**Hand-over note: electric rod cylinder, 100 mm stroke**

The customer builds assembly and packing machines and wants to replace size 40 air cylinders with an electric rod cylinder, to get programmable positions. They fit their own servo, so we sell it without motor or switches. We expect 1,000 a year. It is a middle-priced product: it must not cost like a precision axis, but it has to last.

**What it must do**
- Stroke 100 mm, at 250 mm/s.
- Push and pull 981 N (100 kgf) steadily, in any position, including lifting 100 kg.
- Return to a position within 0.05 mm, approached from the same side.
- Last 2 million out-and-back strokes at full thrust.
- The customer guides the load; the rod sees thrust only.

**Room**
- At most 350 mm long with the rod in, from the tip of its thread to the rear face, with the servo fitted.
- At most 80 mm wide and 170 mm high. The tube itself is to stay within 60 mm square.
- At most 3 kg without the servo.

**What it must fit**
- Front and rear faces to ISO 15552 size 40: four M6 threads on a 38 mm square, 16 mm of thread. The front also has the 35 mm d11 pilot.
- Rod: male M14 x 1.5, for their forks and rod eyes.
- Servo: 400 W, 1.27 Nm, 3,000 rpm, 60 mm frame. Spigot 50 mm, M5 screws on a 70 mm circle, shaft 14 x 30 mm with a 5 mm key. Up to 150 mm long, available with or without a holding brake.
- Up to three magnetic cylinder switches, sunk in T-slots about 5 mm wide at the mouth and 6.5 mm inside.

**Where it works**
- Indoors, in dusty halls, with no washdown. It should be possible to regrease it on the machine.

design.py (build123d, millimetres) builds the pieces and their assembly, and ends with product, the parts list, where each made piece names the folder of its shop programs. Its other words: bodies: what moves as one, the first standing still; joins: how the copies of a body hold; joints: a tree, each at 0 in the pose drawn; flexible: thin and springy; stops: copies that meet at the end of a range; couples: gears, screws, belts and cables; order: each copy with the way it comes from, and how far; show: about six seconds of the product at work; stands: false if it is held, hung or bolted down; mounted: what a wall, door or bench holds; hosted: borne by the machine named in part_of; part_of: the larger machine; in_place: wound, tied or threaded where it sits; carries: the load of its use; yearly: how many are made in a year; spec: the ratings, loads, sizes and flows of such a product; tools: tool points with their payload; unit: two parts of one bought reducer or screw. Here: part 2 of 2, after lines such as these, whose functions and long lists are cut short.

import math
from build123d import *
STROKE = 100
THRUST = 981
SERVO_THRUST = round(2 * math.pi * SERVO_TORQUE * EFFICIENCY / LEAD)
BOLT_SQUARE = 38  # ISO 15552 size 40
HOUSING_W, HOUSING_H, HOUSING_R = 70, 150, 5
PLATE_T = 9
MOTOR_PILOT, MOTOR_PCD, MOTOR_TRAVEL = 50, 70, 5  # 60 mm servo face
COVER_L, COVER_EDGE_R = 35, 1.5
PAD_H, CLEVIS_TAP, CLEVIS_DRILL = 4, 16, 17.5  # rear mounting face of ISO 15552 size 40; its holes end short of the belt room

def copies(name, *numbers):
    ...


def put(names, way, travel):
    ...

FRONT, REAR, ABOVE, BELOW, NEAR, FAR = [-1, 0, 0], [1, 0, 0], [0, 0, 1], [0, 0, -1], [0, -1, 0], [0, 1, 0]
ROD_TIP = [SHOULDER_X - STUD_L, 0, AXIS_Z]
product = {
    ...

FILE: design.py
    "order": [
        {"put": ["Rear block-1"]},
        put(["Breather-2"], ABOVE, 10),
        put(["Buffer-2"], FRONT, 20),
        put(["Bearing outer ring-1", "Bearing inner ring-1"], REAR, 30),
        put(["Bearing outer ring-2", "Bearing inner ring-2"], REAR, 25),
        put(["Bearing retainer-1"], REAR, 15),
        {"group": "piston", "steps": [
            {"put": ["Piston-1"]},
            {"put": ["Magnet ring-1"], "in_place": "opened"},
            {"put": ["Wear band-1"], "in_place": "opened"},
            put(["Guide key-1"], ABOVE, 10),
            put(["Guide key-2"], BELOW, 10)]},
        {"group": "spindle", "steps": [
            {"put": ["Ball screw-1", "Ball nut-1"]},
            put(["@piston"], FRONT, 180),
            put(["Set screw-5"], NEAR, 15),
            put(["Tip guide-1"], FRONT, 20),
            put(["Tip clip-1"], NEAR, 15),
            put(["Rod-1"], FRONT, 135),
            put(["Rod end-1"], FRONT, 25),  # its flats tighten both threads of the rod while the piston is held, so the keys take no torque
            put(["Spacer-1"], REAR, 60)]},
        put(["@spindle"], FRONT, 75),
        put(["Spacer-2"], REAR, 40),
        put(["Locknut-1"], REAR, 40),
        put(["Lock screw-1"], ABOVE, 25),
        put(["Barrel-1"], FRONT, 250),
        put(["Grease plug-1"], FAR, 10),
        {"group": "plate", "steps": [{"put": ["Motor plate-1"]}, put(copies("Dowel", 1, 2), REAR, 10)]},
        put(["@plate"], REAR, 45),
        put(copies("Rear screw", 1, 2, 3, 4), REAR, 55),
        {"group": "cap", "steps": [
            {"put": ["Front cap-1"]},
            put(["Rod bush-1"], REAR, 50),
            put(["Buffer-1"], REAR, 25),
            put(["Wiper-1"], FRONT, 12),
            put(["Breather-1"], ABOVE, 10)]},
        put(["@cap"], FRONT, 110),
        put(copies("Cap bolt", 1, 2, 3, 4), FRONT, 55),
        put(["Jam nut-1"], FRONT, 25),
        put(["Post-1"], ABOVE, 12),
        put(["Shaft key-1"], FAR, 8),
        put(["Screw pulley-1"], REAR, 30),
        put(["Set screw-1"], ABOVE, 15),
        put(["Set screw-2"], NEAR, 15),
        put(copies("Nut bar", 1, 2), REAR, 10),
        # the motor pulley is clamped on the buyer's servo on the bench, and comes in with it through the opening
        {"group": "motor pulley", "steps": [{"put": ["Motor pulley-1"]}, put(["Set screw-3"], ABOVE, 15), put(["Set screw-4"], NEAR, 15)]},
        put(["@motor pulley"], FRONT, 35),
        # with the servo slid down, the belt is hung over its flanges and pushed onto the plain screw pulley; the post then jacks it taut
        {"put": ["Belt-1"], "in_place": "wound"},
        put(["Belt cover-1"], REAR, 35),
        put(copies("Cover screw", 1, 2, 3, 4, 5, 6), REAR, 50),
    ],
    "show": [{"move": {"stroke": STROKE}, "seconds": 2}, {"move": {"stroke": 40}, "seconds": 1.2},
             {"move": {"stroke": STROKE}, "seconds": 1.2}, {"move": {"stroke": 0}, "seconds": 2}],
    "tools": [{"on": "Rod end-1", "at": ROD_TIP, "payload_kg": 100}],  # along the rod only; side loads need an outside guide
    "carries": [{"on": ["Rod end-1"], "newtons": THRUST, "way": REAR}],
    "stands": False,
    "mounted": ["Front cap-1"],
    "part_of": "machine axis whose 60 mm servo motor carries the motor pulley",
    "spec": {
        "grams": 2400,
        "size": [PLATE_T + COVER_L + PAD_H - ROD_TIP[0], HOUSING_W, HOUSING_H],
        # the servo works at the motor shaft; its torque is stated as thrust at the rod
        "work": [{"drive": "stroke", "by": "motor", "out": "stroke", "travel": STROKE, "newtons": THRUST, "rated": SERVO_THRUST}],
        "loads": [{"on": "Rod end-1", "newtons": SERVO_THRUST, "way": way, "at": ROD_TIP} for way in (FRONT, REAR)],  # while starting and stopping
        "mates": [["Rod end-1", "M14x1.5"], ["Front cap-1", f"holes {BOLT_SQUARE}"], ["Belt cover-1", f"holes {BOLT_SQUARE}"], ["Motor plate-1", f"PCD {MOTOR_PCD}"]],
    },
}
